**Kick-off: plug-in feeder bucket, 20 A**

Panel builders who buy our motor control centres need a small feeder unit that an electrician can exchange without touching the bus. It is a plug-in bucket with our own three-pole breaker, an outside handle and a door. Volume is 3,000 a year. It is a middle-priced product.

**Cabinet, fixed**
- Clear bay opening 360 x 372 mm. Door 381 high, 457 wide, hinged on the right; its outer face closes 182 mm in front of the bay's rear plane.
- Three upright round bus bars, 16 mm, at 72 mm pitch, centres 59 mm behind that plane. Heat moves them up to 2 mm lengthwise.
- The door takes three 30.5 mm pilot devices and one 22 mm reset button.

**Targets**
- At most 15 kg with door; at most 320 mm deep from plug to handle.
- 600 V, 60 Hz, 14 kA fault rating. Carry 20 A in 40 °C air, trip within 2 minutes at 40 A (UL 489), and trip at once somewhere between 350 and 650 A.
- At least 25 mm of air between phases at the plug.
- Load wires 14 to 4 AWG.
- At most 50 N at the grip; every stop must stand that force.
- The handle shows on, tripped, off and locked. Contacts must part quickly however slowly it is moved.
- The door stays shut unless the breaker is off, against a 150 N pull at the handle.
- Off can be locked with three 6 mm padlocks, but never with welded contacts.
- 5,000 operations, indoors, no sealing.

**Our shop**
We are a switchgear maker with hand assembly. This volume won't pay for large deep-forming tools, and one person must be able to set the overload trip without reopening a finished breaker.

---

## What the cabinet and the hand demand

The bay fixes the outside, so the box is 355 x 368 x 168 mm. Three loads size most of the rest.

- **Plugging in.** Each jaw arm spreads about 2 mm over the bar. As a 1.6 mm cantilever 40 mm long it pushes back with about 60 N. Its flared tip turns that into roughly 120 N of push a jaw, 360 N in all.
- **The hand.** 50 N at 120 mm is 6 N m.
- **The door.** 150 N at the handle becomes about 165 N at a hook slightly nearer the hinge.

## Choices that shape the unit

| Question | Chosen | Rejected, and why |
|---|---|---|
| Where the handle lives | On the door, uncoupling as it opens | On the box: the door would need a slot for a lever 158 mm long |
| Handle to breaker | Through a preloaded spring | Rigid: 6 N m on a 46 mm crank puts 130 N on a moulded toggle at its stop; the spring limits this to about 80 N, unless welded contacts block the crank |
| Moving the contacts | Over-centre spring and knee | Direct drive: a slow hand would draw a slow arc |
| Bus jaws | Floating 2.5 mm along the bar | Fixed: the bar would rub through the grip at each warm-up |
| Overload sensing | Bimetal carrying the current | Separate heater: another piece and joint in each pole |
| Box | Folded and spot welded | Drawn shell: a 168 mm deep tool at 3,000 a year |

## Gripping the bus without overloading the screws

Three beryllium copper U-jaws sit between a moulded base and cap on two posts. With the bars in place, 41 mm of air remains between neighbouring jaw tips. The 2.5 mm back plate lies behind the end pans, so after 0.2 mm of give the plug-in push goes into the pans, and not only into the two corner screws.

## A breaker that snaps and trips free

A yoke carries the toggle and the upper end of the main spring; the lower end hooks on the knee pin between two pairs of links. Five degrees of crank before on, the spring crosses the upper links and the knee snaps straight. The contacts open about 18 mm. A latch with 0.8 mm of bite holds the cradle; when it lets go, the links fold even if the handle is held.

Each bimetal has two 11 x 2 mm legs in series. At 3.3 milliohms, 20² x 0.0033 gives 1.3 W a pole. A steel core and armature beside it, with 0.8 mm side gaps, pull the same trip bar on a short circuit. Eight steel plates a pole split the arc. The trip screws are reached through small holes in the closed cover, plugged afterwards.

## Turning a rotary handle into toggle travel

The crank swings 19° to on and 24° to reset, moving the slide 33 mm. The main spring peaks at an estimated 210 N, 14.5 mm from the yoke's pivot: 3.0 N m, or 44 N at the toggle, or 1.9 N m at the crank.

The overtravel spring is preloaded to about 98 N at 19 mm, also 1.9 N m. With friction it may therefore give slightly before the contacts close. The handle still has 9° of overtravel in hand there, which raises the torque to about 2.6 N m.

The same spring guards the lock. Welded contacts stop the crank at 10°. Another 20° of overtravel brings the handle to 32° past midway, while the lock mark is at 42°.

## Keeping the door shut, and the handle locked

A sector flange on the shaft coupling lies in front of a hook on the door at on and tripped, and is 4 mm clear at off. A clip takes the pull from the shaft into the operator's bridge. At the lock mark a bar rises 7.5 mm into the handle's hub. Its holes then meet four padlock notches, and its catch passes behind the flange.

## Matching process to count

Sheet steel pieces needed once or twice a unit are laser cut. Pieces needed 9,000 to 72,000 times a year earn dies.

| Pieces | Material | Process and what it asks |
|---|---|---|
| Walls, pans, back plate | DC01, 1.5 and 2.5 mm | Laser, brake, paint; bend radius one thickness |
| Door, pilot plate | DC01, 1.5 mm | Laser blank, press; sloped, rounded steps |
| Interlock hook | DC01, 3 mm | Laser, two bends |
| Brackets, slide, crank, driver | S355, 2 and 2.5 mm | Laser, forming, zinc |
| Frame, cradle, latch; yoke | DC01; S355 | Laser, forming; cradle and latch hardened and ground |
| Links, armatures, arc plates; cores | DC01; DX51D | Dies; webs over one thickness |
| Straps, contact arms | Copper ETP | Dies, left bare |
| Jaws | Beryllium copper | Progressive die, tin |
| Bimetals | Bimetal strip | Blanked, feet formed |
| Contact tips | Tungsten-copper | Pressed and sintered |
| Lugs | 6061-T6 | Sawn extrusion; one section |
| Case, toggle, crossbar, trip bar, stab block | BMC | Compression moulding; draft, no undercuts |
| Handle, position plate, coupling, socket | Zinc | Die casting; draft, cored walls |
| Shaft; knee pin | 11SMnPb30; 42CrMo4 | Turning; pin hardened |
| Lead plate, chute sides, shutter | Vulcanised fibre | Steel-rule die; flat shapes |
| Hole blanks | PA6 V0 | Injection moulding; even walls |
| Lock bar; springs | 42CrMo4; spring steel | Laser, hardened; coiled |

We buy the hinge, reset button, standard screws, clinch nuts, posts, clips, dowels, rivets and wave washer.

## Building it by hand

1. Weld and paint the box; fit the back plate and lead plate.
2. Weld the leads to the jaws; close them into the stab block and screw it to its posts.
3. Braze the current paths and build the mechanism round the crossbar.
4. Lay straps, mechanism, arc chutes and trip bar into the base. Slip the shutter on sideways, close the cover, set the trip and plug the holes.
5. Mount the breaker and clamp the leads.
6. Build the operator, then screw it over the toggle.
7. Dress the door.

## Where it stands against the brief

The changes called for below before release are not yet in the model: it still has the sector flange on the shaft coupling, no door release, no lettering or mark for tripped on the handle's plate, and the driver's seat on the shaft, toggle screw, yoke, crossbar and crossbar pin at their present strength.

- **Bay:** met, 355 x 368 in 360 x 372 mm. Door 457 x 381 mm: met.
- **Exchange without touching the bus:** met, with the bus switched off; the jaws draw off the bars with the box.
- **Depth:** met, 288 of 320 mm (182 to the door face, 38 of handle, 68 of jaws).
- **Mass:** met, 11.1 of 15 kg.
- **Bus position:** met; the jaws stand at 72 mm pitch, their rounded knees are narrowest about 57.6 mm behind the rear plane, 1.4 mm short of the bars' centres, and still grip them.
- **Bus movement:** met, 2.5 mm of float for 2 mm, though a jaw may slip once along its bar before it settles.
- **Air at the plug:** met, 41 mm against 25.
- **20 A in 40 °C air:** to be tested; the bimetal should reach about 68 °C.
- **40 A in 2 minutes:** to be tested. The estimate is only just inside, so each unit must be set.
- **Instant trip:** to be tested; about 530 A expected, and latch friction shifts it.
- **600 V, 14 kA:** to be tested. A full fault may leave the bimetal with a small permanent bend, so the overload trip must be proved again afterwards.
- **Wires:** met; the lug mouth is 8.6 x 6.5 mm, for 4 AWG strand of about 5.9 mm, and its screw can close to the floor on 14 AWG.
- **Grip force:** to be tested, because of friction; by calculation about 17 N at closing and 30 N at full overtravel.
- **50 N at the stops:** to be tested. The overtravel ends on a 6 mm pin riveted to the driver. Since a bent stop could let a padlock on over welded contacts, the pin is sized for the overforce used for isolating switches, here 150 N at the grip. That is 18 N m; less the spring's 3.6 N m, and at 13.25 mm, it puts 1.1 kN on the pin: about 190 MPa in its 4 mm shank and 130 MPa in the crank's 9 mm lug. A folded tab 5 mm wide would pass 550 MPa, and its steel yields at 355. With welded contacts, 50 N also puts about 0.5 kN on the crossbar's unhardened pin: over 500 MPa in bending, which may bend it, so the pin must be made stronger before release.
- **150 N with welded contacts:** missed. The 18 N m presses the 2 mm driver on the shaft's flats with about 600 MPa, enough to dent them. Beyond the crank, the pull puts 390 N on the toggle. This draws about 2.1 kN from the toggle's one 2.9 mm screw and the yoke's 1.5 mm top, and presses the crossbar's 3 mm pin with 1.4 kN, over 1500 MPa in bending. If only an outer pole has welded, the 10 mm crossbar also twists at about 73 MPa, more than BMC bears. Before release the driver's seat on the shaft, the toggle's joint, the yoke, the pin and the crossbar must be worked out for these loads; the whole chain from handle to contacts is then to be proved at 150 N.
- **Showing on, off and locked:** met by the handle's position at three raised marks on the plate, which still need lettering.
- **Showing tripped:** to be tested. The handle then stands midway between on and off, where the plate still needs a mark. The main spring must turn the handle against its washer, an estimated 225 against 130 N mm.
- **Quick parting:** spring-driven in both directions; speed to be tested.
- **Door shut unless off:** missed in one case. With welded contacts, someone holding the handle hard over against its spring can free the hook. There is also no release for opening the door deliberately while on. Before release, the sector flange must turn with the crank, which welded contacts stop, and still hold the hook there against the 165 N; the door then needs a release worked with a tool, or a welded breaker could not be taken out. How the crank's turn gets past the shaft's bearing to the flange, and how the release frees the hook, have still to be worked out.
- **150 N door pull:** the hook reaches 132 MPa; the whole chain through coupling, clip and bridge is to be tested.
- **Padlocks:** met, four 7 mm holes for three 6 mm shackles. No locking on welded contacts: missed under a hard pull. By geometry the handle stops 10° short, but the driver's seat on the shaft and the parts from toggle to crossbar are still too weak, and are to be tested once stronger.
- **Pilot and button holes:** met, three of 30.5 mm and one of 22.5 mm.
- **5,000 operations:** to be tested, above all the knee pin's blow on the cradle.
- **Indoors, no sealing:** met; box and door are painted and carry no seals.
- **Shop limits:** met; the trip is set through the closed cover, and the box needs no deep-forming tool. The door's press tool is large, but forms flanges only 13 mm deep.
- **Middle price:** not costed.

design.py (build123d, millimetres) builds the pieces and their assembly, and ends with product, the parts list, where each made piece names the folder of its shop programs. Its other words: bodies: what moves as one, the first standing still; joins: how the copies of a body hold; joints: a tree, each at 0 in the pose drawn; after: joints that move first; holds_by: the pair that keeps a setting, or hand, or load; stops: copies that meet at the end of a range; loops: pins that close a linkage; followers: pushed along until they touch; springs: their two ends; order: each copy with the way it comes from, and how far; show: about six seconds of the product at work; stands: false if it is held, hung or bolted down; mounted: what a wall, door or bench holds; along: threaded on before the wire is fixed; window: a spring in windows of both bodies; part_of: the larger machine; yearly: how many are made in a year; spec: the ratings, loads, sizes and flows of such a product; tools: tool points with their payload; harnesses: wires and cables with their ends, holds and runs, cut to length. Part 1 of 3:

FILE: design.py
"""Plug-in feeder bucket of a motor control centre: 20 A three-pole breaker, rotary operator, stabs and door."""
from math import acos, asin, atan2, cos, degrees, dist, radians, sin, tan

from build123d import *


ADD, CUT, KEEP = Mode.ADD, Mode.SUBTRACT, Mode.INTERSECT
T, DRAFT, CORE_DRAFT, GATE_W, GATE_T = 1.5, 1, 3, 7, 1.5  # steel sheet; draft and gates of mouldings and castings
EDGE_BREAK = 0.3  # on the cut edges of box and door


def turned(point, about, angle):
    """A point of a plane, swung about another."""
    u, v, a = point[0] - about[0], point[1] - about[1], radians(angle)
    return about[0] + u * cos(a) - v * sin(a), about[1] + u * sin(a) + v * cos(a)


def polar(radius, angle, about=(0, 0)):
    return turned((about[0] + radius, about[1]), about, angle)


def heading(start, end):
    return degrees(atan2(end[1] - start[1], end[0] - start[0]))


def crossing(edge, v):
    """Where a straight edge passes the height v."""
    (u0, v0), (u1, v1) = edge
    return u0 + (u1 - u0) * (v - v0) / (v1 - v0)


# Box, in the product's frame
BOX_W, BOX_H, BOX_D = 355, 368, 168
LIP, LAP, REAR_FLANGE, BACK_T = 14, 16, 24, 2.5
BACK_Y = -T - BACK_T
CORNER_X, CORNER_Z, WASHER_T = 13.5, 35, 0.9
CUT_BACK = [(-BOX_D, 255), (-116, 255), (-116, 263), (-103, 263), (-103, 25), (-116, 25), (-116, 33), (-125, 39), (-BOX_D, 39)]
SPARE_HOLES = {5: [(161, 315), (315, 315), (220, 325), (282, 325), (220, 261), (282, 261), (237, 211), (185, 56), (288, 56), (211, 45), (262, 45)],
               4: [(35, 115), (114, 115), (37, 100), (101, 100), (149, 83), (130, 73), (37, 49), (101, 49), (35, 42.5), (114, 42.5)]}
LEAD_X, LEAD_Z, LEAD_PITCH, LEAD_SCREWS = 104, 342, 20, 72
LEAD_D, LEAD_PLATE_T = 5.4, 3  # the plate grips the 8 AWG leads

# Stabs: z points to the bus. They take the cabinet's round 16 mm bars at 72 pitch
STAB_X, STAB_Z, STAB_PITCH, POST = 149, 241, 72, 12
JAW_T, JAW_GAP, JAW_L, JAW_SEAT, JAW_FLOAT = 1.6, 11, 30, 2, 2.5
JAW_ROOF, CAP_H, LEAD_NOTCH = JAW_SEAT + JAW_T + 0.3, 18, 9.5
JAWS, POSTS = (STAB_PITCH, 0, -STAB_PITCH), (-STAB_PITCH / 2, STAB_PITCH / 2)
STABS = Location(Plane((STAB_X, BACK_Y + POST + 7, STAB_Z), x_dir=(-1, 0, 0), z_dir=(0, 1, 0)))

# Breaker: x across, y toward the line end, z out of the back plate
CASE_X, CASE_Z = 75, 242
CASE = Location(Plane((CASE_X, BACK_Y, CASE_Z), x_dir=(1, 0, 0), z_dir=(0, -1, 0)))
CASE_W, CASE_L, COVER_L, SEAM, FACE, PITCH = 114, 159, 146, 62, 78, 38.1
POLES, PARTITIONS = (-PITCH, 0, PITCH), (-PITCH / 2, PITCH / 2)
MOUNTS = [(x, y) for x in PARTITIONS for y in (-65.15, 65.15)]  # 100 A frame fixing, 38.1 x 130.3
COVER_SCREWS = [(x, y) for x in (-51.5, 51.5) for y in (-67, 67)]
FLOOR, PAD, SHELF, CEILING, ROOM, BAY, MOUNT_SEAT = 5.5, 10, 40, 75, 60, 21, 30
ROOMS, WELL, ROOM_R, SEAM_LAP = [(-54, -20.8), (-17.3, 17.3), (20.8, 54)], (-29, 14), 5, 5
COVER_ROOMS = [(-52, -24.3), (-15.5, 15.5), (24.3, 52)]  # its partitions take the operator's screws
FLOOR_R, WALL_R, SLOT_R = 2.5, 2, 1.2  # inside corners of the case
LUG_Y, LUG_L, LUG_H, LUG_FLOOR, CONDUCTOR, LUG_WASHER = 70, 12, 20, 5, 3.4, 1  # lugs take 14 to 4 AWG

OP_T, SHAFT, CRANK_R, CRANK_MID = 2, (-35, 16), 46, 10
CLOSED, BLOCKED, REST, SWING, CUSHION = -19, 10, 21.3, 24, 20  # the crank at on, against welded contacts, at off, at reset; the shaft's overtravel
GUIDE_TOP, GUIDE_LOW, GUIDE_W, GUIDE_H = 47, -42.5, 50, 102
TOP_SCREW, LOW_SCREW = 56.5, -52
BRACKET_SCREWS = [(x, y) for y in (LOW_SCREW, TOP_SCREW) for x in (-19.6, 19.6)]
BRIDGE_SCREWS = [(SHAFT[0], -35), (SHAFT[0], -25)]
SLIDE_W, SLIDE_Z, SADDLE_Y, SADDLE_Z, SIGHT_HOLE = 32, 94, -8, 111, 12.5
BRIDGE_Z, DRIVER_Z, CRANK_Z, BEARING_Z, COUPLING_Z, SHAFT_END = FACE + 2 * OP_T, 88, 90.1, 100, 132, 160
BEARING_T, GROOVE_D, GROOVE_Z, GROOVE_W, DOG_HOLE = 2.5, 6, FACE + 1.1, 0.8, 4.2
CUSHION_R, CUSHION_L, CUSHION_STOP, SET_SCREW_Z, SPACER_D, SPACER_WALL, FLATS = 19, 29, 14.1, 7, 13.5, 2.6, 9
DRIVE_PIN = polar(CRANK_R, CRANK_MID, SHAFT)
KNOB, ESCUTCHEON = (SADDLE_Y, 100.5), 83.5
SECTOR, SECTOR_Z, RIM_Z, WING, BORE, BORE_L = (212, 330), 7, 15, 5.6, 10.05, 34

# Current path and mechanism, as (y, z), sized closed and latched, with the yoke midway
STRAP_T, ARM_T, BIMETAL_T, TIP_T, RUNNER_T = 2, 2.5, 2, 2, 1.2
CONTACT_Y, LINE_SCREW, LOAD_RISER, LOAD_SCREW, SHUNT_END = 36, 50, -53, -36, (-9.3, -30)
BIMETAL_Y, BIMETAL_TOP, BIMETAL_TOE, LEG_W, LEG_X, CALIBRATION_Z = -47.5, 73, -39.5, 11, 6.7, 69.5
CORE_T, CORE_W, CORE_L, CORE_Z, CORE_GAP, ARMATURE_T, ARMATURE_LEG = 2, 2 * LEG_X + LEG_W, 20, 18, 0.8, 1.5, 11.5
CROSSBAR, YOKE, CRADLE, TRIP_BAR = (-10, 16), (0, 32.5), (9, 40.5), (-33, SEAM)  # pivots
LINK_TOP, LINK_FOOT, ANCHOR, OVER_CENTRE = (-8.3, 61.5), (10, 16), (-11.5, 71.5), 1.5
RESET_PIN, STOP_PIN, LINK_T = (9, 57.5), (22, 43), 1.2
LINK = dist(LINK_TOP, LINK_FOOT) / 2 / cos(radians(OVER_CENTRE))
KNEE = polar(LINK, heading(LINK_TOP, LINK_FOOT) + OVER_CENTRE, LINK_TOP)
HOLDER_X, LOWER_X, UPPER_X, CRADLE_X, YOKE_X, FRAME_X = 4.3, 6.6, 7.9, 9.3, 11.6, 13.3  # the arm holder's outer face, then the others' inner faces, from the middle
ARM_PIN, SHUNT_EAR, ARM_SPRING, ARM_SPRING_L, HEEL = (0, 10), (2.8, -9, 13), (-11, -1.5), 12, 16.5  # from the crossbar's axis
CROSSBAR_EYE = (LINK_FOOT[0] - CROSSBAR[0], 0)
OPEN, WIPE, BLOW_OPEN, TRIP, OVERSET, RELEASE = 28, 2.5, 16, 17, 2, 8  # swing of crossbar, arms and cradle (each way), and trip bar
NOSE = (TRIP_BAR[0] - 0.8, 51)  # the cradle's edge under the latch
BAR_T, BAR_RIVETS, JOURNAL, LATCH_L, TRIP_GAP = 5.3, (-4, 4), 5, SEAM - NOSE[1] - 0.08, 0.4
FINGER_H = CALIBRATION_Z - SEAM + 2.5
FINGER_STOP, ARMATURE_STOP = (turned((TRIP_BAR[0] + u, z), TRIP_BAR, -RELEASE) for u, z in ((0, SEAM + FINGER_H), (-BAR_T - ARMATURE_LEG, CORE_Z)))
TRIP_SPRING, TRIP_SPRING_L = (49.5, TRIP_BAR[0] + 8.5, 50.5), 10
FRAME_SCREWS, FRAME_HEEL, TOGGLE_SCREW, TOGGLE_HOLE = [(-4.6, 17), (4.6, 17)], -21, -0.4, 9
STEM_REAR, STEM_FRONT = [(-9.4, 73.5), (-12, 96)], [(4.5, 73.5), (-0.5, 96)]
SHUTTER_W, SHUTTER_T, SHUTTER_NOTCH = 29.2, 0.8, (-11.1, 4.5)
CHUTE_Y, CHUTE_W, ARC_PLATES = 39, 20, [18.5 + 3.2 * i for i in range(8)]
CHUTE_RIB, SHROUD_X, SHROUD_Y = (CHUTE_Y + 3.3, CHUTE_Y + 6.7), 7.8, ROOM - 7


def lift(crank):
    """The slide's way up."""
    return polar(CRANK_R, CRANK_MID - crank, SHAFT)[1] - DRIVE_PIN[1]


def lean(crank):
    """The yoke's turn toward off."""
    return degrees(asin((KNOB[0] - YOKE[0]) / dist(YOKE, KNOB)) - asin((KNOB[0] + lift(crank) - YOKE[0]) / dist(YOKE, KNOB)))


def folded(cradle):
    """Top, knee and foot of the links with the contacts open, and the upper links' turn off their stop."""
    top, foot = turned(LINK_TOP, CRADLE, cradle), turned(LINK_FOOT, CROSSBAR, OPEN)
    slant = heading(top, foot) - degrees(acos(dist(top, foot) / 2 / LINK))
    return top, polar(LINK, slant, top), foot, heading(LINK_TOP, KNEE) + cradle - slant


TRIP_TOP, TRIP_KNEE, TRIP_FOOT, STRAIGHT = folded(-TRIP)
FOLD, HALF_FOLD = (STRAIGHT - folded(cradle)[-1] for cradle in (0, -TRIP / 2))
KNEE_D, KNEE_BODY = 4, 5.6
MAIN_WIRE, KNEE_GROOVE = 2.2, (5, -1.25, 2.5)  # diameter, start and width of the hook's seat
MAIN_HOOK = KNEE_GROOVE[0] / 2 + MAIN_WIRE
MAIN_SPRING_L = round(MAIN_HOOK + dist(TRIP_KNEE, ANCHOR) + MAIN_WIRE, 1)  # over the hooks

DOOR_W, DOOR_H, DOOR_D, DOOR_YAW, DOOR_LEAN = 457, 381, 13, 33, 16
DOOR = Pos(-439, -310, DOOR_D * sin(radians(DOOR_LEAN))) * Rot(Z=DOOR_YAW) * Rot(X=90 - DOOR_LEAN)
PIVOT, WINDOW, BUTTON = (120, 270), (328.5, 288.5), (328.5, 82)
WINDOW_W, WINDOW_H, WINDOW_R, RECESS = 108, 124, 9, 2
PILOT_SCREWS, PILOT_HOLES, PILOT_D, PILOT_RISE = [(0, -71), (0, 71)], [(0, 22), (-24, -35), (24, -35)], 30.5, 4  # NEMA 30.5 mm pilot holes
SKIRT_L = 11
DOOR_SCREWS, SCREW_OUT = [(10.5, 34), (10.5, DOOR_H - 34)], 14
SCREW_HEAD, SCREW_L, SLOT_W, SLOT_Z = [(6, 4), (7.25, 3), (7.25, 0)], 28, 1.6, 2
CLIP_D, CLIP_TOP, CLIP_FOOT = 5, -SCREW_OUT - T, -SCREW_OUT - T - 0.8
NAME_RIVETS = [(PIVOT[0] + x, 343.5) for x in (-43, 43)]
HINGE, HINGE_L, KNUCKLES = (DOOR_W + 3.5, 5.5, -3), 370, 14
PLATE_T, BEAD, PLATE_SCREWS = 3, 0.5, [polar(29.5, a) for a in (90, 230, 310)]
ON, OFF, LOCK = 26, -23, -42  # the handle at the plate's three marks
PAST_ON, RESET, SLOT_ANGLE, SOCKET_END = ON + 4, LOCK - 3, -2.5, -24  # its stops; its socket
HUB_R, HUB_SCREWS, HUB_SEAT, HUB_THREAD, HUB_HOLE, SPIGOT, FLANGE_Z = 24, [(0, -6), (0, 6)], 5, 8.5, 11, 30, -T - 1.2
LEVER = [(-26.5, 3, 0, 12), (-24, 6.5, 0, 22), (-17, 8.8, 0, 29), (0, 9.8, 0, 34), (35, 10, 3, 37), (70, 9.6, 12, 38), (100, 8, 19, 38), (122, 5.8, 22, 37), (129, 4.5, 23, 35.5), (132, 2, 24, 32)]  # x, half width, foot, crown
LEVER_UNDERSIDE = [(-30, 7), (-23.5, 7), (-22.5, PLATE_T), (22.5, PLATE_T), (23.5, 7), (36, 21), (135, 28)]
LOCK_T, LOCK_H, LOCK_LIFT, PADLOCKS = 4, 15, 7.5, [-39 - 15.3 * i for i in range(4)]
CHANNEL, LOCK_TAB, STOP_RIB, EARTH_STUD = (-106, -16.8), (-52, -42), (75, 105), (DOOR_W - 30, 60)
HOOK_T, HOOK_Z, HOOK_ANGLE = 3, -33, 328  # behind the sector flange at on and tripped, 4 clear of it at off
HUB, PILOT = DOOR * Pos(*PIVOT), DOOR * Pos(*WINDOW, -T - RECESS)


# Features
def drafted(sketch, z0, z1, mode=ADD, draft=DRAFT):
    """The sketch at z0, narrowing toward z1."""
    for face in sketch.faces():
        face = face if face.normal_at().Z > 0 else -face
        solid = extrude(face, abs(z1 - z0), taper=draft, mode=Mode.PRIVATE)
        add(Pos(Z=z0) * (solid if z1 > z0 else solid.mirror(Plane.XY)), mode=mode)


def block(x0, x1, y0, y1, z0, z1, mode=ADD, r=0, draft=DRAFT):
    with BuildSketch() as plan, Locations(((x0 + x1) / 2, (y0 + y1) / 2)):
        Rectangle(abs(x1 - x0), abs(y1 - y0))
        if r:
            fillet(plan.vertices(), r)
    drafted(plan.sketch, z0, z1, mode, draft)


def pocket(points, z0, z1, root):
    """A drafted hollow with corners of (x, y, radius), rounded into its floor at z1."""
    with BuildPart() as core:
        with BuildSketch(Plane.XY.offset(z0)) as plan:
            Polygon(*[(x, y) for x, y, _ in points], align=None)
            for x, y, r in points:
                fillet(plan.vertices().sort_by_distance((x, y))[0], r)
        extrude(amount=z1 - z0)
        draft(core.faces().filter_by(Plane.XY, reverse=True), Plane((0, 0, z0), z_dir=(0, 0, z1 - z0)), DRAFT)
        fillet(core.edges().group_by(Axis.Z)[-1 if z1 > z0 else 0], root)
    add(core.part, mode=CUT)


def oblong(x0, x1, y0, y1, r):
    return [(x1, y1, r), (x0, y1, r), (x0, y0, r), (x1, y0, r)]


def boss(points, d, z0, z1, mode=ADD, draft=DRAFT):
    with BuildSketch() as plan, Locations(*points):
        Circle(d / 2)
    drafted(plan.sketch, z0, z1, mode, draft)


def rod(points, d, lo, hi, mode=ADD, plane=Plane.XY):
    with BuildSketch(plane.offset(lo)) as plan, Locations(*points):
        Circle(d / 2)
    extrude(plan.sketch, hi - lo, dir=plane.z_dir, mode=mode)


def holes(points, d, plane=Plane.XY):
    rod(points, d, -500, 500, CUT, plane)


def outline(points, r=0):
    with BuildSketch() as plan:
        Polygon(*points, align=None)
        if r:
            fillet(plan.vertices(), r)
    return plan.sketch


def prism(points, lo, hi, mode=ADD, plane=Plane.XY, r=0):
    extrude(plane.offset(lo) * outline(points, r), hi - lo, dir=plane.z_dir, mode=mode)


def slab(x0, x1, y0, y1, z0, z1, mode=ADD, r=0):
    block(x0, x1, y0, y1, z0, z1, mode, r, draft=0)


def bent(points, t, lo, hi, plane=Plane.YZ, r=None):
    """Sheet of thickness t along a middle line, with inside radius r."""
    with BuildSketch(plane.offset(lo)) as section:
        with BuildLine():
            middle = Wire(FilletPolyline(*points, radius=(r or t) + t / 2, mode=Mode.PRIVATE).edges())
            add(middle.offset_2d(t / 2, side=Side.LEFT))
        make_face()
        add(Face(middle.offset_2d(t / 2, side=Side.RIGHT)))
    extrude(section.sketch, hi - lo, dir=plane.z_dir)


def brushed(sheet, t=T, open_holes=()):
    """A panel with its cut edges broken on both sides. Holes that take clinch nuts and screws stay square."""
    corners = sheet.edges().filter_by(lambda edge: abs(edge.length - t) < 0.001)
    cuts = sheet.faces().filter_by(lambda face: any(edge in corners for edge in face.edges()))
    rims = [edge for edge in cuts.edges() if edge not in corners and (not edge.is_closed or round(2 * edge.radius, 1) in open_holes)]
    return chamfer(rims, EDGE_BREAK)


def spun(points, mode=ADD):
    """A profile of (radius, z), revolved about z."""
    revolve(Plane.XZ * outline(points), Axis.Z, mode=mode)


def pin(profile):
    spun([(0, profile[0][1]), *profile, (0, profile[-1][1])])


def gate_pad(r, z):
    slab(-GATE_W / 2, GATE_W / 2, r - 1.5, r, z, z + GATE_T)  # a round casting's gate is trimmed here


def both(points):
    """A right half and its mirror image."""
    return [*points, *[(-u, v) for u, v in reversed(points)]]


O = [(0, 0)]


# Box
def wall(hand):
    with BuildPart() as p:
        bent([(hand * T / 2, -BOX_D), (hand * T / 2, -T / 2), (hand * REAR_FLANGE, -T / 2)], T, 0, BOX_H, Plane.XY)  # rear flange
        holes([(hand * CORNER_X, BOX_H - CORNER_Z)], 8.7, Plane.XZ)
        holes([(hand * CORNER_X, CORNER_Z)], 7, Plane.XZ)  # for the cabinet's M6 retaining and earthing screw
    return p.part


def make_right_wall():
    return brushed(wall(-1))


def left_wall():
    with BuildPart() as p:
        add(wall(1))
        prism(CUT_BACK, 0, T, CUT, Plane.YZ)
    return p.part


def make_left_wall():
    return brushed(left_wall())


def end_pan():
    half = BOX_W / 2 - T
    with BuildPart() as p:
        for depth, mode in ((0, ADD), (T, CUT)):
            slab(depth - half, half - depth, depth - BOX_D, BACK_Y - 0.2, depth, LAP, mode)
            fillet(p.edges(Select.LAST).group_by(Axis.Z)[0].sort_by(Axis.Y)[:3], 2 * T - depth)
        for s in (-1, 1):
            slab(s * (half - 4), s * half, -BOX_D, 4 - BOX_D, 0, LAP, CUT)
        slab(-half, half, -BOX_D, T - BOX_D, LIP, LAP, CUT)
        slab(0.3 - half, half - 0.3, -BOX_D, T - BOX_D, 4, LIP)
    return p.part


def make_end_pan():
    return brushed(end_pan())


def back_plate():
    with BuildPart() as p:
        slab(3.5, BOX_W - 3.5, 0, BOX_H, 0, BACK_T, r=2)  # its ends lie behind the pans, which take the push of the stabs
        for d, places in SPARE_HOLES.items():
            holes(places, d)
        holes(CORNERS, 6.6)
        holes([(x, CORNER_Z) for x, _ in CORNERS], 8)
        holes(PLATE_NUTS, 5.4)
        holes([(STAB_X + x, STAB_Z) for x in POSTS], 7.1)
        slab(LEAD_X - 28, LEAD_X + 28, LEAD_Z - 8, LEAD_Z + 8, 0, BACK_T, CUT, r=7)  # lead window
    return p.part


def make_back_plate():
    return brushed(back_plate(), BACK_T, SPARE_HOLES)


def make_lead_plate():
    with BuildPart() as p:
        slab(-42, 42, -16, 16, 0, LEAD_PLATE_T, r=1)
        holes([(i * LEAD_PITCH, 0) for i in (-1, 0, 1)], LEAD_D)
        holes(both([(LEAD_SCREWS / 2, 0)]), 4.5)
    return p.part


# Stabs
def make_stab_base():
    posts = [(x, 0) for x in POSTS]
    with BuildPart() as p:
        block(-STAB_PITCH, STAB_PITCH, -13, 13, 0, -4)
        for x in JAWS:
            block(x - 21, x + 21, -27, 27, 0, -4, r=6)
            block(x - 5, x + 5, -11, 11, 0, JAW_SEAT, r=2)  # keeps a cooling gap under the jaw
        boss(posts, 17, -4, -12)
        boss(posts, 8, -12, -7, CUT)
        boss(posts, 10.6, 0, -3.3, CUT)
        holes(posts, 5.6)
    return p.part


def jaw_window(x, mode):
    block(x - 14.5, x + 14.5, -11.8, 11.8, CAP_H, JAW_ROOF, mode, r=1.5, draft=3)


def lead_notch(x, mode):
    block(x - 4, x + 4, 9, 22, 0, LEAD_NOTCH, mode, draft=3)


def make_stab_cap():
    posts, reach = [(x, 0) for x in POSTS], (JAW_L + JAW_FLOAT) / 2
    with BuildPart() as p:
        block(-STAB_PITCH, STAB_PITCH, -12, 12, 0, 4)
        boss(posts, 18, 4, CAP_H)
        boss(posts, 10, 0, -3)
        boss(posts, 12, CAP_H, 4, CUT)
        holes(posts, 5.6)
        for x in JAWS:
            block(x - 18, x + 18, -20, 20, 0, CAP_H, r=4)
            block(x - 13, x + 13, -10.7, 10.7, 0, JAW_ROOF, CUT, r=1)
            block(x - 5.8, x + 5.8, -reach - 0.05, reach + 0.05, 0, JAW_ROOF, CUT, r=0.6)  # guides the jaw's tabs
            lead_notch(x, CUT)
            jaw_window(x, CUT)
    return p.part


def make_jaw():
    """Its knees grip the bar across its centre, and it floats along the bar as that grows with heat."""
    with BuildPart() as p:
        bent(both([(12, 50), ((JAW_GAP + JAW_T) / 2, 42), (12, JAW_T / 2)]), JAW_T, -9, 9, Plane.XZ, r=3 * JAW_T)
        prism(both([(9, 0), (9, 8), (5.5, 36), (5.5, 52)]), -15, 15, KEEP, Plane.YZ)
        slab(-5, 5, -JAW_L / 2, JAW_L / 2, 0, JAW_T)
        holes(O, 3)
    return p.part


# Breaker case
def ledge(x0, x1, y0, y1, top):
    """A step against a wall of the base, sized at its top."""
    block(x0, x1, y0, y1, top, FLOOR, r=0.8, draft=-DRAFT)


def make_breaker_base():
    w, end, (u, v, seat) = CASE_W / 2 + 0.8, CASE_L / 2 + 1, TRIP_SPRING
    with BuildPart() as p:
        with BuildSketch():
            Rectangle(2 * w, 2 * end)
            with Locations(*[(x, y) for x in (-53, -22.5, -15.5, 15.5, 22.5, 53) for y in (-end, end)]):
                Rectangle(1.6, 5, mode=CUT)  # creepage grooves
        extrude(amount=SEAM, taper=DRAFT)
        for (x0, x1), x in zip(ROOMS, POLES):  # all inside
            room, well = oblong(x0, x1, -ROOM, ROOM, ROOM_R), oblong(x0, x1, *WELL, ROOM_R)
            if x0 < u < x1:  # both go round the trip spring's pillar
                pillar = [(x1, v - 4, 3.6), (u - 4, v - 4, 1), (u - 4, v + 4, 1), (x1, v + 4, 3.6)]
                room, well = room + pillar, [*well[:3], (u - 4, WELL[0], 3.6), *pillar[2:]]
            pocket(room, SEAM, PAD, FLOOR_R)
            pocket(well, SEAM, FLOOR, FLOOR_R)
            pocket(oblong(x - BAY / 2, x + BAY / 2, -end - 5, 8 - ROOM, 3), SEAM, SHELF, WALL_R)
            pocket(oblong(x - BAY / 2, x + BAY / 2, ROOM - 8, end + 5, 3), SEAM, SHELF - 14, SLOT_R)
            block(x - 7, x + 7, ROOM + 1, LUG_Y + 7, SHELF - 14, SHELF, r=1)  # the arc vents on both sides of this seat
            fillet(p.edges(Select.LAST).group_by(Axis.Z)[0], SLOT_R)
            pocket(oblong(x - 10, x + 10, ROOM + 4, end - 5, 3), 0, SHELF - 19, WALL_R)
            pocket(oblong(x - 10, x + 10, 5 - end, -ROOM - 4, 3), 0, SHELF - 9, WALL_R)
            for side in (x - CHUTE_W / 2 - 0.5, x + CHUTE_W / 2 + 0.5):
                block(side - 0.75, side + 0.75, CHUTE_Y - 12.4, CHUTE_Y + 12.4, PAD, PAD - 4, CUT)
            boss([(x, LUG_Y), (x, -LUG_Y)], 9.4, SHELF, SHELF - 5, CUT)  # takes the cable's pull from the lug's washer
            rod([(x, LINE_SCREW), (x - LEG_X, LOAD_SCREW), (x + LEG_X, LOAD_SCREW)], 2.3, PAD - 7.5, PAD, CUT)
            for s, side in ((-1, x0), (1, x1)):  # stops that keep the armature off the bimetal
                ledge(x + s * CORE_W / 2, side + s * 2, -ROOM - 2, ARMATURE_STOP[0], ARMATURE_STOP[1] + 2.5)
        for s, x in zip((-1, 1), PARTITIONS):  # the frame's heels stand on these
            ledge(s * (FRAME_X - 1.5), x, FRAME_HEEL - 1.5, CROSSBAR[0] - 5.5, CROSSBAR[1])
        rod(FRAME_SCREWS, 2.3, PAD - 7.5, PAD, CUT)  # blind, as the mechanism counts as live
        block(*ROOMS[2], v - 10, v + 10, SEAM, SEAM - 3.15, CUT)  # the pillar's top stops the trip bar
        boss([(u, v)], 4.8, SEAM - 3, seat, CUT)
        boss(MOUNTS, 9.8, SEAM, MOUNT_SEAT, CUT)
        boss(MOUNTS, 5.4, MOUNT_SEAT, 0, CUT, draft=0.6)
        rod(COVER_SCREWS, 2.3, SEAM - 13, SEAM, CUT)
        for (y, z), d in ((CROSSBAR, 10.3), (TRIP_BAR, JOURNAL + 0.3)):  # open bearings in the partitions
            flare = (SEAM + 1 - z) * tan(radians(DRAFT))
            rod([(y, z)], d, -PITCH, PITCH, CUT, Plane.YZ)
            prism([(y + u, v) for u, v in both([(d / 2, z), (d / 2 + flare, SEAM + 1)])], -PITCH, PITCH, CUT, Plane.YZ)
    return p.part


def make_breaker_cover(drilled=True):
    w, end = CASE_W / 2, COVER_L / 2
    gate = [crossing([turned(q, YOKE, lean(crank)) for q in edge], ESCUTCHEON) for edge, crank in ((STEM_REAR, SWING), (STEM_FRONT, CLOSED))]
    strap, lip, (y, z) = SHELF + STRAP_T + 0.4, SEAM - SEAM_LAP, CROSSBAR
    with BuildPart() as p:
        block(-w, w, -end, end, FACE, SEAM, r=1.5)
        for i in range(13):
            block(-30, 30, 42 - 3.5 * i, 44 - 3.5 * i, FACE, FACE + 0.6, draft=30)
        block(27, w - 1, 46, 47, FACE, FACE + 0.3, draft=30)
        boss([SHAFT], 9.4, FACE, FACE - 1, CUT)
        block(-18, 18, -39, 16.5, FACE, ESCUTCHEON, r=2, draft=3)
        for (x0, x1), (a, b), x in zip(ROOMS, COVER_ROOMS, POLES):  # all inside
            block(x0 + 0.15, x1 - 0.15, 0.15 - ROOM, ROOM - 0.15, SEAM, lip, r=ROOM_R)  # a lip laps the seam and locates the cover
            shroud = [(x + SHROUD_X, ROOM - 2, 2.5), (x + SHROUD_X, SHROUD_Y, 1), (x - SHROUD_X, SHROUD_Y, 1), (x - SHROUD_X, ROOM - 2, 2.5)]
            first, *others = oblong(a, b, CHUTE_RIB[1], ROOM - 2, 3)
            pocket([first, *shroud, *others], lip, CEILING, WALL_R)
            roof = (CEILING, WALL_R) if x else (CEILING + SHUTTER_T + 0.4, SLOT_R)  # the middle room guides the shutter
            pocket(oblong(a, b, 2 - ROOM, CHUTE_RIB[0], 3), lip, *roof)
            pocket(oblong(a, b, CHUTE_Y - 13, CHUTE_Y + 13, 3), lip, SEAM, WALL_R)  # the rib holds the chute down
            block(x0 - 0.1, x1 + 0.1, TRIP_BAR[0] - 11, y + 10, lip, SEAM, CUT)
            pocket(oblong(x0, x1, TRIP_BAR[0] - 10, y - 8.5, 2.5), SEAM, CEILING, WALL_R)
        with Locations(*[(x, 0) for x in POLES]):
            block(-SHROUD_X, SHROUD_X, SHROUD_Y, ROOM + 2, lip, strap, r=1, draft=0.5)
            block(-SHROUD_X, SHROUD_X, SHROUD_Y, ROOM - 1, lip, PAD + 5, r=1, draft=0.5)  # shrouds the line strap from the arc
            block(-5.6, 5.6, ROOM - 4.6, ROOM + 2, PAD + 5, strap, CUT, r=SLOT_R, draft=0.5)
            for s in (-1, 1):
                block(0.3 - BAY / 2, BAY / 2 - 0.3, s * (ROOM - 2), s * (ROOM + 3.2), CEILING, strap)
                for side in (-1, 1):  # cheeks keep the lug from turning and screen the seam
                    block(side * 7.2, side * (BAY / 2 - 0.3), s * (ROOM - 1), s * (end - 1), SEAM, SEAM - 12)
                block(-6, 6, s * (LUG_Y - 6), s * (LUG_Y + 12), SEAM, FACE + 1, CUT, r=5.5)
        for s, x in zip((-1, 1), PARTITIONS):  # tongues close the crossbar's bearings, and lap their slots
            block(x - s * 1.6, x + s * 3.5, y - 5.7, y + 5.7, SEAM, z + 5.2)
            block(x + s * 1.95, x + s * 5, y - 8, y + 8, SEAM, z + 8)
        rod([TRIP_BAR], JOURNAL + 0.3, -PITCH, PITCH, CUT, Plane.YZ)
        rod(BRACKET_SCREWS, 2.8, FACE - 12, FACE, CUT)
        (x, y0), (_, y1) = BRIDGE_SCREWS
        block(x - 6.5, x + 6.5, y0 - 6.5, y1 + 6.5, CEILING, CEILING - 2, r=6)
        fillet(p.edges(Select.LAST).group_by(Axis.Z)[-1], SLOT_R)
        for at in (-PITCH, PITCH):  # behind the trip bar's outer fingers: they take the push of a bimetal that a fault has heated
            block(at - 4.5, at + 4.5, FINGER_STOP[0], FINGER_STOP[0] + 4, CEILING, FINGER_STOP[1] - 2.5, r=1)
        block(x - 4.6, x + 4.6, y0 - 4.6, y1 + 4.6, FACE, FACE - 2.6, CUT, r=4)
        block(-7, 7, *gate, ESCUTCHEON, CEILING, CUT, draft=-DRAFT)  # its ends stop the toggle
        if drilled:
            rod([(x, CALIBRATION_Z) for x in POLES], 3, ROOM - 3, ROOM + 6, CUT, Plane.XZ)  # for the calibrating key
        boss(MOUNTS, 9.4, SEAM, FACE, CUT)
        boss(COVER_SCREWS, 3.8, SEAM, FACE, CUT)
        boss(COVER_SCREWS, 6.4, FACE, FACE - 3, CUT)
    return p.part


def make_label():
    with BuildPart() as p:
        slab(-14, 14, -9.5, 9.5, 0, 0.2, r=1.5)
    return p.part


# Current path
def make_lug(drilled=True):
    with BuildPart() as p:
        prism(both([(7, 0), (7, LUG_H)]), -LUG_L / 2, LUG_L / 2, ADD, Plane.XZ, r=1)
        prism(both([(4.3, LUG_FLOOR), (4.3, LUG_FLOOR + 6.5)]), -LUG_L, LUG_L, CUT, Plane.XZ, r=1)
        if drilled:
            rod(O, 8, LUG_FLOOR + 4, LUG_H, CUT)
            rod(O, 4, 0, LUG_FLOOR, CUT)
    return p.part


def make_line_strap():
    low, high, riser = PAD + STRAP_T / 2, SHELF + STRAP_T / 2, ROOM - 3
    with BuildPart() as p:
        bent([(CONTACT_Y - 4, low), (riser, low), (riser, high), (LUG_Y + 6, high)], STRAP_T, -5, 5)
        holes([(0, LINE_SCREW)], 3.2)
        holes([(0, LUG_Y)], 4.5)
    return p.part


def make_arc_runner():
    """Leads the arc's root off the fixed contact, up to the plates and away from the strap's screw."""
    with BuildPart() as p:
        bent([(0, RUNNER_T / 2), (4.5, RUNNER_T / 2), (6.7, 4.6)], RUNNER_T, -4, 4)
    return p.part


def make_load_strap():
    low, high, x = PAD + STRAP_T / 2, SHELF + STRAP_T / 2, LEG_X - LEG_W / 2
    with BuildPart() as p:
        bent([(LOAD_SCREW, low), (LOAD_RISER, low), (LOAD_RISER, high), (-LUG_Y - 6, high)], STRAP_T, x, 8.5)
        slab(x, x + LEG_W, BIMETAL_Y + 2, LOAD_SCREW + 4, PAD, PAD + STRAP_T)
        slab(-5, 5, -LUG_Y - 6, LOAD_RISER - 5, SHELF, SHELF + STRAP_T)
        holes([(LEG_X, LOAD_SCREW)], 3.2)
        holes([(0, -LUG_Y)], 4.5)
    return p.part


def make_shunt_plate():
    with BuildPart() as p:
        slab(-LEG_W / 2, LEG_W / 2, BIMETAL_Y + 2, SHUNT_END[1] + 2, 0, STRAP_T, r=1)
        holes([(0, LOAD_SCREW)], 3.2)
    return p.part


def make_contact_tip():
    with BuildPart() as p:
        slab(-2.5, 2.5, -3.5, 3.5, 0, TIP_T, r=1)
    return p.part


def make_contact_arm():
    tip = CONTACT_Y - CROSSBAR[0]
    with BuildPart() as p:
        prism([(-14, 10), (-7, 10), (-1.5, 6), (22, 6), (tip - 5, 0), (tip + 4.5, 0), (tip + 4.5, 5), (22, 11.5), (5, 14), (-14, 14)], -ARM_T / 2, ARM_T / 2, ADD, Plane.YZ, r=1.3)
        holes([ARM_PIN], 3.2, Plane.YZ)
    return p.part


def make_crossbar(drilled=True):
    rest = 6 - 14 * tan(radians(WIPE))  # stops the open arm
    sole = (FLOOR - CROSSBAR[1] + HEEL * sin(radians(OPEN))) / cos(radians(OPEN))  # lands on the floor when open
    with BuildPart() as p:
        rod(O, 10, -PITCH, PITCH, ADD, Plane.YZ)
        for x in POLES:
            for toe, heel in ((-6, sole), (rest, 6.4)):
                block(x - HOLDER_X, x + HOLDER_X, -6, 14, 0, toe)
                block(x - 5.5, x + 5.5, -HEEL, -3.5, 0, heel, r=1.5)  # its top stops an arm that a fault blows open
            block(x - HOLDER_X + 0.1, x + HOLDER_X - 0.1, -4.5, 4.5, rest, 14.5)
            block(x - 1.6, x + 1.6, -6, 6, 14.5, rest, CUT)
            boss([(x, ARM_SPRING[0])], 7.8, 6.4, ARM_SPRING[1], CUT)
        for z in (-4.3, 4.3):
            block(0.2 - LOWER_X, LOWER_X - 0.2, 10, CROSSBAR_EYE[0] + 4, 0, z)
        for s in (-1, 1):  # collars locate it on the partitions
            add(Pos(s * (PITCH / 2 + 3)) * Rot(Y=s * 90) * Cone(7, 5, 3, align=(Align.CENTER, Align.CENTER, Align.MIN), mode=Mode.PRIVATE))
        if drilled:
            holes([ARM_PIN, CROSSBAR_EYE], 3, Plane.YZ)
    return p.part


def make_arc_plate(staked=True):
    w = CHUTE_W / 2
    with BuildPart() as p:
        prism(both([(1.5, 6), (5, 2), (5.5, -10), (w, -10), (w, 11)]), 0, T, r=0.8)
        for s in (-1, 1):
            slab(s * (w - 1), s * (w + (1 if staked else 2.2)), -4, 4, 0, T)
            if staked:
                slab(s * (w + 1), s * (w + 2), -4.8, 4.8, 0, T)
    return p.part


def make_chute_side():
    with BuildPart() as p:
        slab(-12, 12, PAD - 4, SEAM - 0.2, -0.5, 0.5, r=1)
        for z in ARC_PLATES:
            slab(-4.05, 4.05, z - 0.05, z + T + 0.05, -1, 1, CUT)
    return p.part


# Trip unit and toggle mechanism
def make_bimetal():
    """ASTM B388 TM17, heated by the current up one leg and down the other: 3.3 milliohms in 22 mm2."""
    foot = PAD + STRAP_T + BIMETAL_T / 2
    with BuildPart() as p:
        bent([(BIMETAL_TOE, foot), (BIMETAL_Y, foot), (BIMETAL_Y, BIMETAL_TOP)], BIMETAL_T, -CORE_W / 2, CORE_W / 2)
        prism(both([(LEG_X - LEG_W / 2, 0), (LEG_X - LEG_W / 2, 57)]), 0, ROOM, CUT, Plane.XZ, r=1)
        holes([(0, CALIBRATION_Z)], 3, Plane.XZ)
    return p.part


def make_magnet_core():
    x = (CORE_W - CORE_T) / 2
    with BuildPart() as p:
        bent(both([(x, 4), (x, -CORE_T / 2)]), CORE_T, 0, CORE_L, Plane.XY, r=1.6)
        holes([(0, CORE_L / 2)], 3, Plane.XZ)
    return p.part


def trip_plate(length, t=T):
    with BuildPart() as p:
        slab(-8, 8, -length, 4, 0, t, r=1)
        holes([(x, 0) for x in BAR_RIVETS], 2.6)
    return p.part


def make_armature():
    """Its legs are drawn in beside the core's, with an even pull over the stroke."""
    x, end = (CORE_W + ARMATURE_T) / 2 + CORE_GAP, SEAM - CORE_Z
    with BuildPart() as p:
        add(trip_plate(end - CORE_L + 2, ARMATURE_T))  # all three ride on the trip bar and share its spring
        bent(both([(x, ARMATURE_LEG), (x, ARMATURE_T / 2)]), ARMATURE_T, end - CORE_L, end, Plane.XZ, r=1)
    return p.part


def make_latch(stock=0):
    with BuildPart() as p:
        add(trip_plate(LATCH_L))
        slab(-FRAME_X - T, FRAME_X + T, -LATCH_L - stock, 4 - LATCH_L, 0, T, r=1)  # ears rest on the frame's edges, which set the bite
    return p.part


def latch_seat(mode):
    block(-8.3, 8.3, -6, 4.3, 0, T, mode, draft=3)  # puts the latch's edge under the axis


def make_trip_bar():
    """Drawn as moulded: z points to the load end, y to the cover."""
    x = TRIP_SPRING[0]
    with BuildPart() as p:
        for x0, x1 in ((-47, -21.2), (-16.9, 16.9), (21.2, x + 3)):
            block(x0, x1, -4, 4, 0, BAR_T)
        for at in PARTITIONS:
            rod(O, JOURNAL, at - 3.8, at + 3.8, ADD, Plane.YZ)
        for at, half in zip(POLES, (3.5, 12, 3.5)):  # the middle finger bridges the latch's seat
            block(at - half, at + half, 0, FINGER_H, 0, BAR_T, r=1)
        block(x - 2.8, x + 2.8, -1.65, 1.65, 0, -12)  # the spring's tab, which also ends the swing
        latch_seat(CUT)
        boss([(at + u, 0) for at in POLES for u in BAR_RIVETS], 2.8, BAR_T, 0, CUT)
    return p.part


def make_mechanism_frame():
    x, edge = FRAME_X + T / 2, TRIP_BAR[0]
    with BuildPart() as p:
        bent(both([(x, CEILING), (x, PAD + T / 2)]), T, -30, 40, Plane.XZ)
        prism([(13, 5), (21.5, 5), (21.5, 32), (26, 39), (26, 47), (22, CEILING), (edge + 4, CEILING), (edge + 4, 58), (edge, 56), (edge, 49), (FRAME_HEEL, CROSSBAR[1]), (3, CROSSBAR[1]), (5, 28), (10.5, 28), (13, 21)],
              -20, 20, KEEP, Plane.YZ)
        holes([CROSSBAR], 10.6, Plane.YZ)
        holes([CRADLE, STOP_PIN], 4, Plane.YZ)
        holes([polar(ARM_PIN[1], 90 + OPEN, CROSSBAR)], 3.6, Plane.YZ)
        holes([YOKE], 3.1, Plane.YZ)
        holes(FRAME_SCREWS, 3.2)
    return p.part


def make_cradle(stock=0):
    x, (y, z) = CRADLE_X + T / 2, NOSE
    slant = heading(LINK_TOP, KNEE)
    lobe = polar(KNEE_D / 2, slant + 90, KNEE)  # stops the knee pin
    tail = [turned((STOP_PIN[0] + u, STOP_PIN[1] + v), CRADLE, TRIP) for u, v in ((-10, -8.5), (-3, 2), (2, 2), (2, 5.7))]
    first, last = turned(RESET_PIN, CRADLE, TRIP), turned(turned(RESET_PIN, YOKE, lean(SWING)), CRADLE, -OVERSET)
    rise = heading(first, last)
    horn = [polar(along, rise, polar(2, rise + 90, first)) for along in (-8, 13)]  # holds the tripped yoke midway; the yoke's pin presses it past the latch
    with BuildPart() as p:
        bent(both([(x, 30), (x, y + T / 2)]), T, 30, 70, Plane.XY)
        prism([(y - 3, z - 7), (y + 5, z - 7), polar(-8, slant, lobe), polar(4, slant, lobe), *tail, *horn, polar(4, 125, LINK_TOP), (y + 5.5, z), (y - 3, z + stock)], -20, 20, KEEP, Plane.YZ)
        holes([CRADLE], 4.2, Plane.YZ)
        holes([LINK_TOP], 3.1, Plane.YZ)
    return p.part


def make_link():
    with BuildPart() as p:
        with BuildSketch(), Locations((LINK / 2, 0)):
            SlotCenterToCenter(LINK, 8)
        extrude(amount=LINK_T / 2, both=True)
        holes(O, 3.15)
        holes([(LINK, 0)], KNEE_D + 0.15)
    return p.part


KNEE_PROFILE = [(r, -z) for z, r in both([(CRADLE_X + T + 0.3, KNEE_D / 2 - 0.3), (CRADLE_X + T, KNEE_D / 2), (LOWER_X - 0.15, KNEE_D / 2), (LOWER_X - 0.15, KNEE_BODY / 2)])]


def make_knee_pin():
    d, z, width = KNEE_GROOVE
    with BuildPart() as p:
        pin(KNEE_PROFILE)
        add(Pos(Z=z) * ring(d, 2 * d, width), mode=CUT)
    return p.part


def make_yoke():
    x, (y, z) = YOKE_X + T / 2, ANCHOR
    welded = turned(turned(LINK_FOOT, CROSSBAR, WIPE), YOKE, -lean(BLOCKED))
    slant = heading(YOKE, welded)
    toe = [polar(along, slant, polar(1.5, slant - 90, welded)) for along in (2, -1.5)]  # meets the crossbar's pin unless the contacts have opened
    with BuildPart() as p:
        bent(both([(x, PAD), (x, z - T / 2)]), T, -20, 20, Plane.XZ)
        prism([(-4.5, 30), (0, 13), *toe, (3.2, 19.5), (3.2, 25.5), (4.5, 33), (4.5, 48), (13.5, 54), (13.5, 60), (4.5, 66), (4.5, 80), (-17.5, 80), (-17.5, 66), (-6, 50)], -20, 20, KEEP, Plane.YZ)
        holes(both([(3.7, y)]), 5)  # the spring hooks through these
        holes([YOKE], 3.2, Plane.YZ)
        holes([RESET_PIN], 4, Plane.YZ)
        holes([(0, TOGGLE_SCREW)], 3.2)
    return p.part


def make_toggle(drilled=True):
    """Drawn as moulded: x along the breaker, y out of it."""
    seat = ANCHOR[1]
    with BuildSketch() as side:
        add(outline([*reversed(STEM_REAR), (-5.8, seat + 2), (-5.8, seat), (4.7, seat), (4.7, seat - T), (7, seat - T), (7, seat + 2), *STEM_FRONT]))
        with Locations(KNOB):
            Circle(8.8)
    with BuildPart() as p:
        for s in (-1, 1):
            drafted(side.sketch, 0, s * 6.5, draft=0.5)
        if drilled:
            rod([(0, TOGGLE_SCREW)], 2.3, seat, seat + TOGGLE_HOLE, CUT, Plane.ZX)
    return p.part


def make_shutter():
    """Slides on the frame with the toggle, and keeps the cover's gate shut."""
    with BuildPart() as p:
        slab(-SHUTTER_W / 2, SHUTTER_W / 2, -39, 27, 0, SHUTTER_T, r=2)
        slab(-6.9, SHUTTER_W, *SHUTTER_NOTCH, 0, SHUTTER_T, CUT)
    return p.part


# Operator
def guide(y, foot_end):
    """A foot on the breaker's face with a slotted flange for the slide."""
    bent([(foot_end, FACE + OP_T / 2), (y, FACE + OP_T / 2), (y, GUIDE_H)], OP_T, -GUIDE_W / 2, GUIDE_W / 2)
    slab(-SLIDE_W / 2 - 0.2, SLIDE_W / 2 + 0.2, y - 2, y + 2, SLIDE_Z - 1.25, SLIDE_Z + 1.25, CUT)


def make_upper_bracket():
    low, high = FACE + OP_T / 2, BRIDGE_Z - OP_T / 2
    with BuildPart() as p:
        guide(GUIDE_TOP, 63)
        slab(-51, -20, 51, 59.5, FACE, FACE + OP_T)
        bent([(58, low), (49, low), (45, high), (0, high)], OP_T, -51, -29)
        slab(-51, -22, -41, 23.5, FACE + OP_T, BRIDGE_Z)
        holes(BRACKET_SCREWS[2:], 4.2)
        holes(BRIDGE_SCREWS, 4.6)
        holes([SHAFT], 8.2)
    return p.part


def make_lower_bracket():
    with BuildPart() as p:
        guide(GUIDE_LOW, -59)
        prism([(-51, -59), (-20, -59), (-20, -46.5), (-28, -46.5), (-28, -18), (-51, -18)], FACE, FACE + OP_T)
        holes(BRACKET_SCREWS[:2], 4.2)
        holes(BRIDGE_SCREWS, 5.4)
    return p.part


def make_shaft_bracket():
    low, high = BRIDGE_Z + BEARING_T / 2, BEARING_Z + BEARING_T / 2
    with BuildPart() as p:
        bent([(-41, low), (-14, low), (-14, high), (28, high)], BEARING_T, -50, -24)
        holes(BRIDGE_SCREWS, 4.6)
        holes([SHAFT], 10.2)
    return p.part


def make_slide():
    a, b = SADDLE_Y - 10, SADDLE_Y + 10
    with BuildPart() as p:
        bent([(-66.5, SLIDE_Z), (a, SLIDE_Z), (a, SADDLE_Z), (b, SADDLE_Z), (b, SLIDE_Z), (71, SLIDE_Z)], OP_T, -SLIDE_W / 2, SLIDE_W / 2)
        holes([(0, SADDLE_Y)], SIGHT_HOLE)
        with BuildSketch(Plane.XY.offset(SLIDE_Z)):
            with Locations((0, -34)):
                SlotOverall(14.5, 6.5)
            with Locations((SLIDE_W / 2, DRIVE_PIN[1])):
                SlotOverall(29, 6.2)
        extrude(amount=OP_T, both=True, mode=CUT)
    return p.part


def cushion_ear():
    """The window, with a prong at each end, in which crank and driver share the overtravel spring."""
    x, y = -CUSHION_R, CUSHION_L / 2
    inner, outer = x + 7.5, x - 10.3  # the squeezed spring leans outward
    prism([(u, v) for v, u in both([(9, 0), (y + 4, inner + 2), (y + 4, outer - 2.2)])], 0, OP_T, r=3)
    prism([(u, v) for v, u in both([(y, inner), (y, x + 4), (y - 2.5, x + 3.5), (y - 2.5, x - 3.5), (y, x - 4), (y, outer)])], 0, OP_T, CUT)


def make_crank():
    with BuildPart() as p:
        cushion_ear()
        prism([turned(q, (0, 0), CRANK_MID) for q in [(-4, -11), (CRANK_R + 6, -6), (CRANK_R + 6, 6), (-4, 11)]], 0, OP_T, r=4)
        slab(-11.5, 17, 0, 17, 0, OP_T, r=1.5)
        slab(-7.9, 7.9, 10, 20, 0, OP_T, CUT, r=1)  # limits the overtravel
        holes(O, 12.2)
        holes([polar(CRANK_R, CRANK_MID)], 4.1)
    return p.part


def make_driver():
    with BuildPart() as p:
        cushion_ear()
        slab(-10, 10, -10, 10, 0, OP_T, r=4)
        slab(-8, 8, 0, 19, 0, OP_T, r=4)
        holes([(0, CUSHION_STOP)], 4.1)  # for the pin that ends the overtravel
        with BuildSketch():  # keyed on the shaft's flats
            Circle(6.08)
            Rectangle(14, FLATS + 0.15, mode=KEEP)
        extrude(amount=OP_T, mode=CUT)
    return p.part


SHAFT_PROFILE = [(3.7, FACE - 0.3), (4, FACE), (4, DRIVER_Z + 0.1), (6, DRIVER_Z + 0.1), (6, CRANK_Z + 2.2), (9, CRANK_Z + 2.2), (9, BEARING_Z - 0.3), (5, BEARING_Z - 0.3), (5, SHAFT_END - 0.5), (4.5, SHAFT_END)]


def make_shaft():
    with BuildPart() as p:
        pin(SHAFT_PROFILE)
        for s in (-1, 1):
            slab(-7, 7, s * FLATS / 2, s * 7, DRIVER_Z, CRANK_Z, CUT)
        add(Pos(Z=GROOVE_Z) * ring(GROOVE_D, 10, GROOVE_W), mode=CUT)  # its clip leads a pull on the door into the bridge
        holes([(0, COUPLING_Z + SET_SCREW_Z)], DOG_HOLE, Plane.YZ)  # for the set screw's dog point
    return p.part


def make_spacer():
    return ring(SPACER_D - 2 * SPACER_WALL, SPACER_D, DRIVER_Z - BRIDGE_Z)


DRIVE_PIN_PROFILE = [(1.8, -OP_T - 1.8), (2, -OP_T - 1.6), (2, 0), (3, 0), (3, 4.5), (2.5, 5)]


def make_drive_pin(riveted=True):
    with BuildPart() as p:
        pin([(3, -OP_T - 0.8), (3, -OP_T), (2, -OP_T), *DRIVE_PIN_PROFILE[2:]] if riveted else DRIVE_PIN_PROFILE)
    return p.part


def sector(points):
    revolve(Rot(Z=SECTOR[0]) * (Plane.XZ * outline(points)), Axis.Z, SECTOR[1] - SECTOR[0])

def make_coupling(drilled=True):
    with BuildPart() as p:
        pin([(15.3, 0), (15.5, SECTOR_Z), (15.3, 11), (10.4, 12.5), (10, 34), (2, 42)])
        fillet([e for e in p.edges().filter_by(GeomType.CIRCLE) if e.center().Z > 30], 3)
        with BuildSketch(Plane.XY.offset(10)):
            SlotOverall(30, WING + 0.6)
        extrude(amount=25, taper=DRAFT)
        sector([(12, SECTOR_Z), (24.7, SECTOR_Z), (25, RIM_Z), (33, RIM_Z), (32.9, RIM_Z + 3), (22.2, RIM_Z + 3), (21.9, SECTOR_Z + 3), (12, SECTOR_Z + 3)])
        gate_pad(15.5, SECTOR_Z)
        with BuildSketch():  # cored, but for the set screw's rib
            Circle(12.8)
            Circle(7.8, mode=CUT)
            Rectangle(40, 3, mode=CUT)
            Rectangle(20, 9.5, align=(Align.MIN, Align.CENTER), mode=CUT)
        extrude(amount=8, taper=2, mode=CUT)
        if drilled:
            spun([(0, 0), (BORE / 2, 0), (BORE / 2, BORE_L - 1), (4.95, BORE_L), (0, BORE_L + 3)], CUT)
            rod([(0, SET_SCREW_Z)], 6, 0, 20, CUT, Plane.YZ)
        else:
            spun([(0, 0), (BORE / 2 - 0.3, 0), (BORE / 2 - 0.9, BORE_L), (0, BORE_L + 2.5)], CUT)
    return p.part


# Door
def rounded_step(w, h, r, z0, z1, run, mode=ADD):
    """A rounded rectangle at z0 that draws in by run toward z1."""
    block(-w / 2, w / 2, -h / 2, h / 2, z0, z1, mode, r, degrees(atan2(run, abs(z1 - z0))))


def door_pan():
    x, y = PIVOT
    with BuildPart() as p:
        for depth, mode in ((0, ADD), (T, CUT)):
            slab(depth, DOOR_W - depth, depth, DOOR_H - depth, -DOOR_D, -depth, mode)
            fillet(p.edges(Select.LAST).group_by(Axis.Z)[-1], 2 * T - depth)
        with GridLocations(DOOR_W, DOOR_H, 2, 2, align=Align.MIN):
            slab(-3.5, 3.5, -3.5, 3.5, -DOOR_D, 0, CUT)
        holes([PIVOT], SPIGOT + 0.6)
        holes([BUTTON], 22.5)  # IEC 60947-5-1 hole for 22 mm devices
        holes([(x + u, y + v) for u, v in PLATE_SCREWS] + [(WINDOW[0] + u, WINDOW[1] + v) for u, v in PILOT_SCREWS], 4.5)
        holes(DOOR_SCREWS, 6.6)
        holes(NAME_RIVETS, 3.1)
        slab(x - 2.3, x + 2.3, y + LOCK_TAB[0], y + LOCK_TAB[1] + LOCK_LIFT, -T, 0, CUT)  # stops the lock bar
    return p.part


def window_recess(z, mode):
    with Locations(WINDOW):
        rounded_step(WINDOW_W + 8, WINDOW_H + 8, WINDOW_R + 4, z, z - RECESS, 4, mode)
    fillet(edges(Select.LAST).group_by(Axis.Z)[-1], 8 + z)


def make_door():
    with BuildPart() as p:
        add(door_pan())
        window_recess(-T, ADD)
        window_recess(0, CUT)
        with Locations(WINDOW):
            rounded_step(WINDOW_W, WINDOW_H, WINDOW_R, -DOOR_D, 0, 0, CUT)
    return brushed(p.part)


def pilot_blank():
    with BuildPart() as p:
        slab(-61, 61, -78, 78, -T, 0, r=5)
    return p.part


def pilot_panel(depth, mode):
    """The raised panel's surface, at a depth under its face."""
    rounded_step(WINDOW_W - 2 - 0.8 * depth, WINDOW_H - 2 - 0.8 * depth, WINDOW_R - 0.4 * depth, -depth, PILOT_RISE - depth, PILOT_RISE, mode)
    fillet(edges(Select.LAST).group_by(Axis.Z)[-1], 4.5 - depth)


def make_pilot_plate():
    with BuildPart() as p:
        add(pilot_blank())
        pilot_panel(0, ADD)
        pilot_panel(T, CUT)
        holes(PILOT_HOLES, PILOT_D)
        for x, y in PILOT_HOLES:
            slab(x - 2.45, x + 2.45, y, y + 20.5, 0, PILOT_RISE, CUT, r=1.5)  # 4.8 key notch of IEC 60947-5-1 D30
        holes(PILOT_SCREWS, 5.4)
    return p.part


def skirt_bore():
    return Pos(Z=-SKIRT_L) * Solid.make_cone(PILOT_D / 2 - 1.2, PILOT_D / 2 - 1.35, SKIRT_L)


def plug_skirt():
    """Two fingers snap behind a pilot hole."""
    r, tip = PILOT_D / 2 - 0.1, -T - 0.3
    spun([(0, 0), (r, 0), (r, 1 - SKIRT_L), (r - 0.3, -SKIRT_L), (0, -SKIRT_L)])
    with BuildPart(mode=Mode.PRIVATE) as barbs:
        spun([(0, tip), (r + 0.6, tip), (r + 0.6, tip - 0.5), (r - 0.1, tip - 5), (0, tip - 5)])
        slab(-20, 20, -3, 3, -SKIRT_L, 0, KEEP)
    add(barbs.part)
    prism(both([(3, tip), (3, 2.5 - SKIRT_L), (4.5, 2.5 - SKIRT_L), (4.5, 0)]), -20, 20, CUT, Plane.YZ)
    add(skirt_bore(), mode=CUT)


def make_blank_plug():
    with BuildPart() as p:
        boss(O, 32, 0, 1, draft=10)
        block(-2.8, 2.8, 0, 21, 0, 1, r=2, draft=10)
        plug_skirt()
    return p.part


def make_arched_cover():
    with BuildPart() as p:
        with BuildSketch() as plan:
            Circle(19.5)
            Rectangle(39, 25.5, align=(Align.CENTER, Align.MAX))
            fillet(plan.vertices().group_by(Axis.Y)[0], 5)
        extrude(amount=2.5)
        fillet(p.edges().group_by(Axis.Z)[-1], 2)
        plug_skirt()
    return p.part


def arc_block(r, start, end, z0, z1, mode=ADD):
    """A piece of a ring round the socket."""
    with BuildSketch() as plan:
        Circle(r)
        Circle(SPIGOT / 2 + 1, mode=CUT)
        add(outline([(0, 0), *(polar(2 * r, a) for a in sorted((start, end)))]), mode=KEEP)
    drafted(plan.sketch, z0, z1, mode)
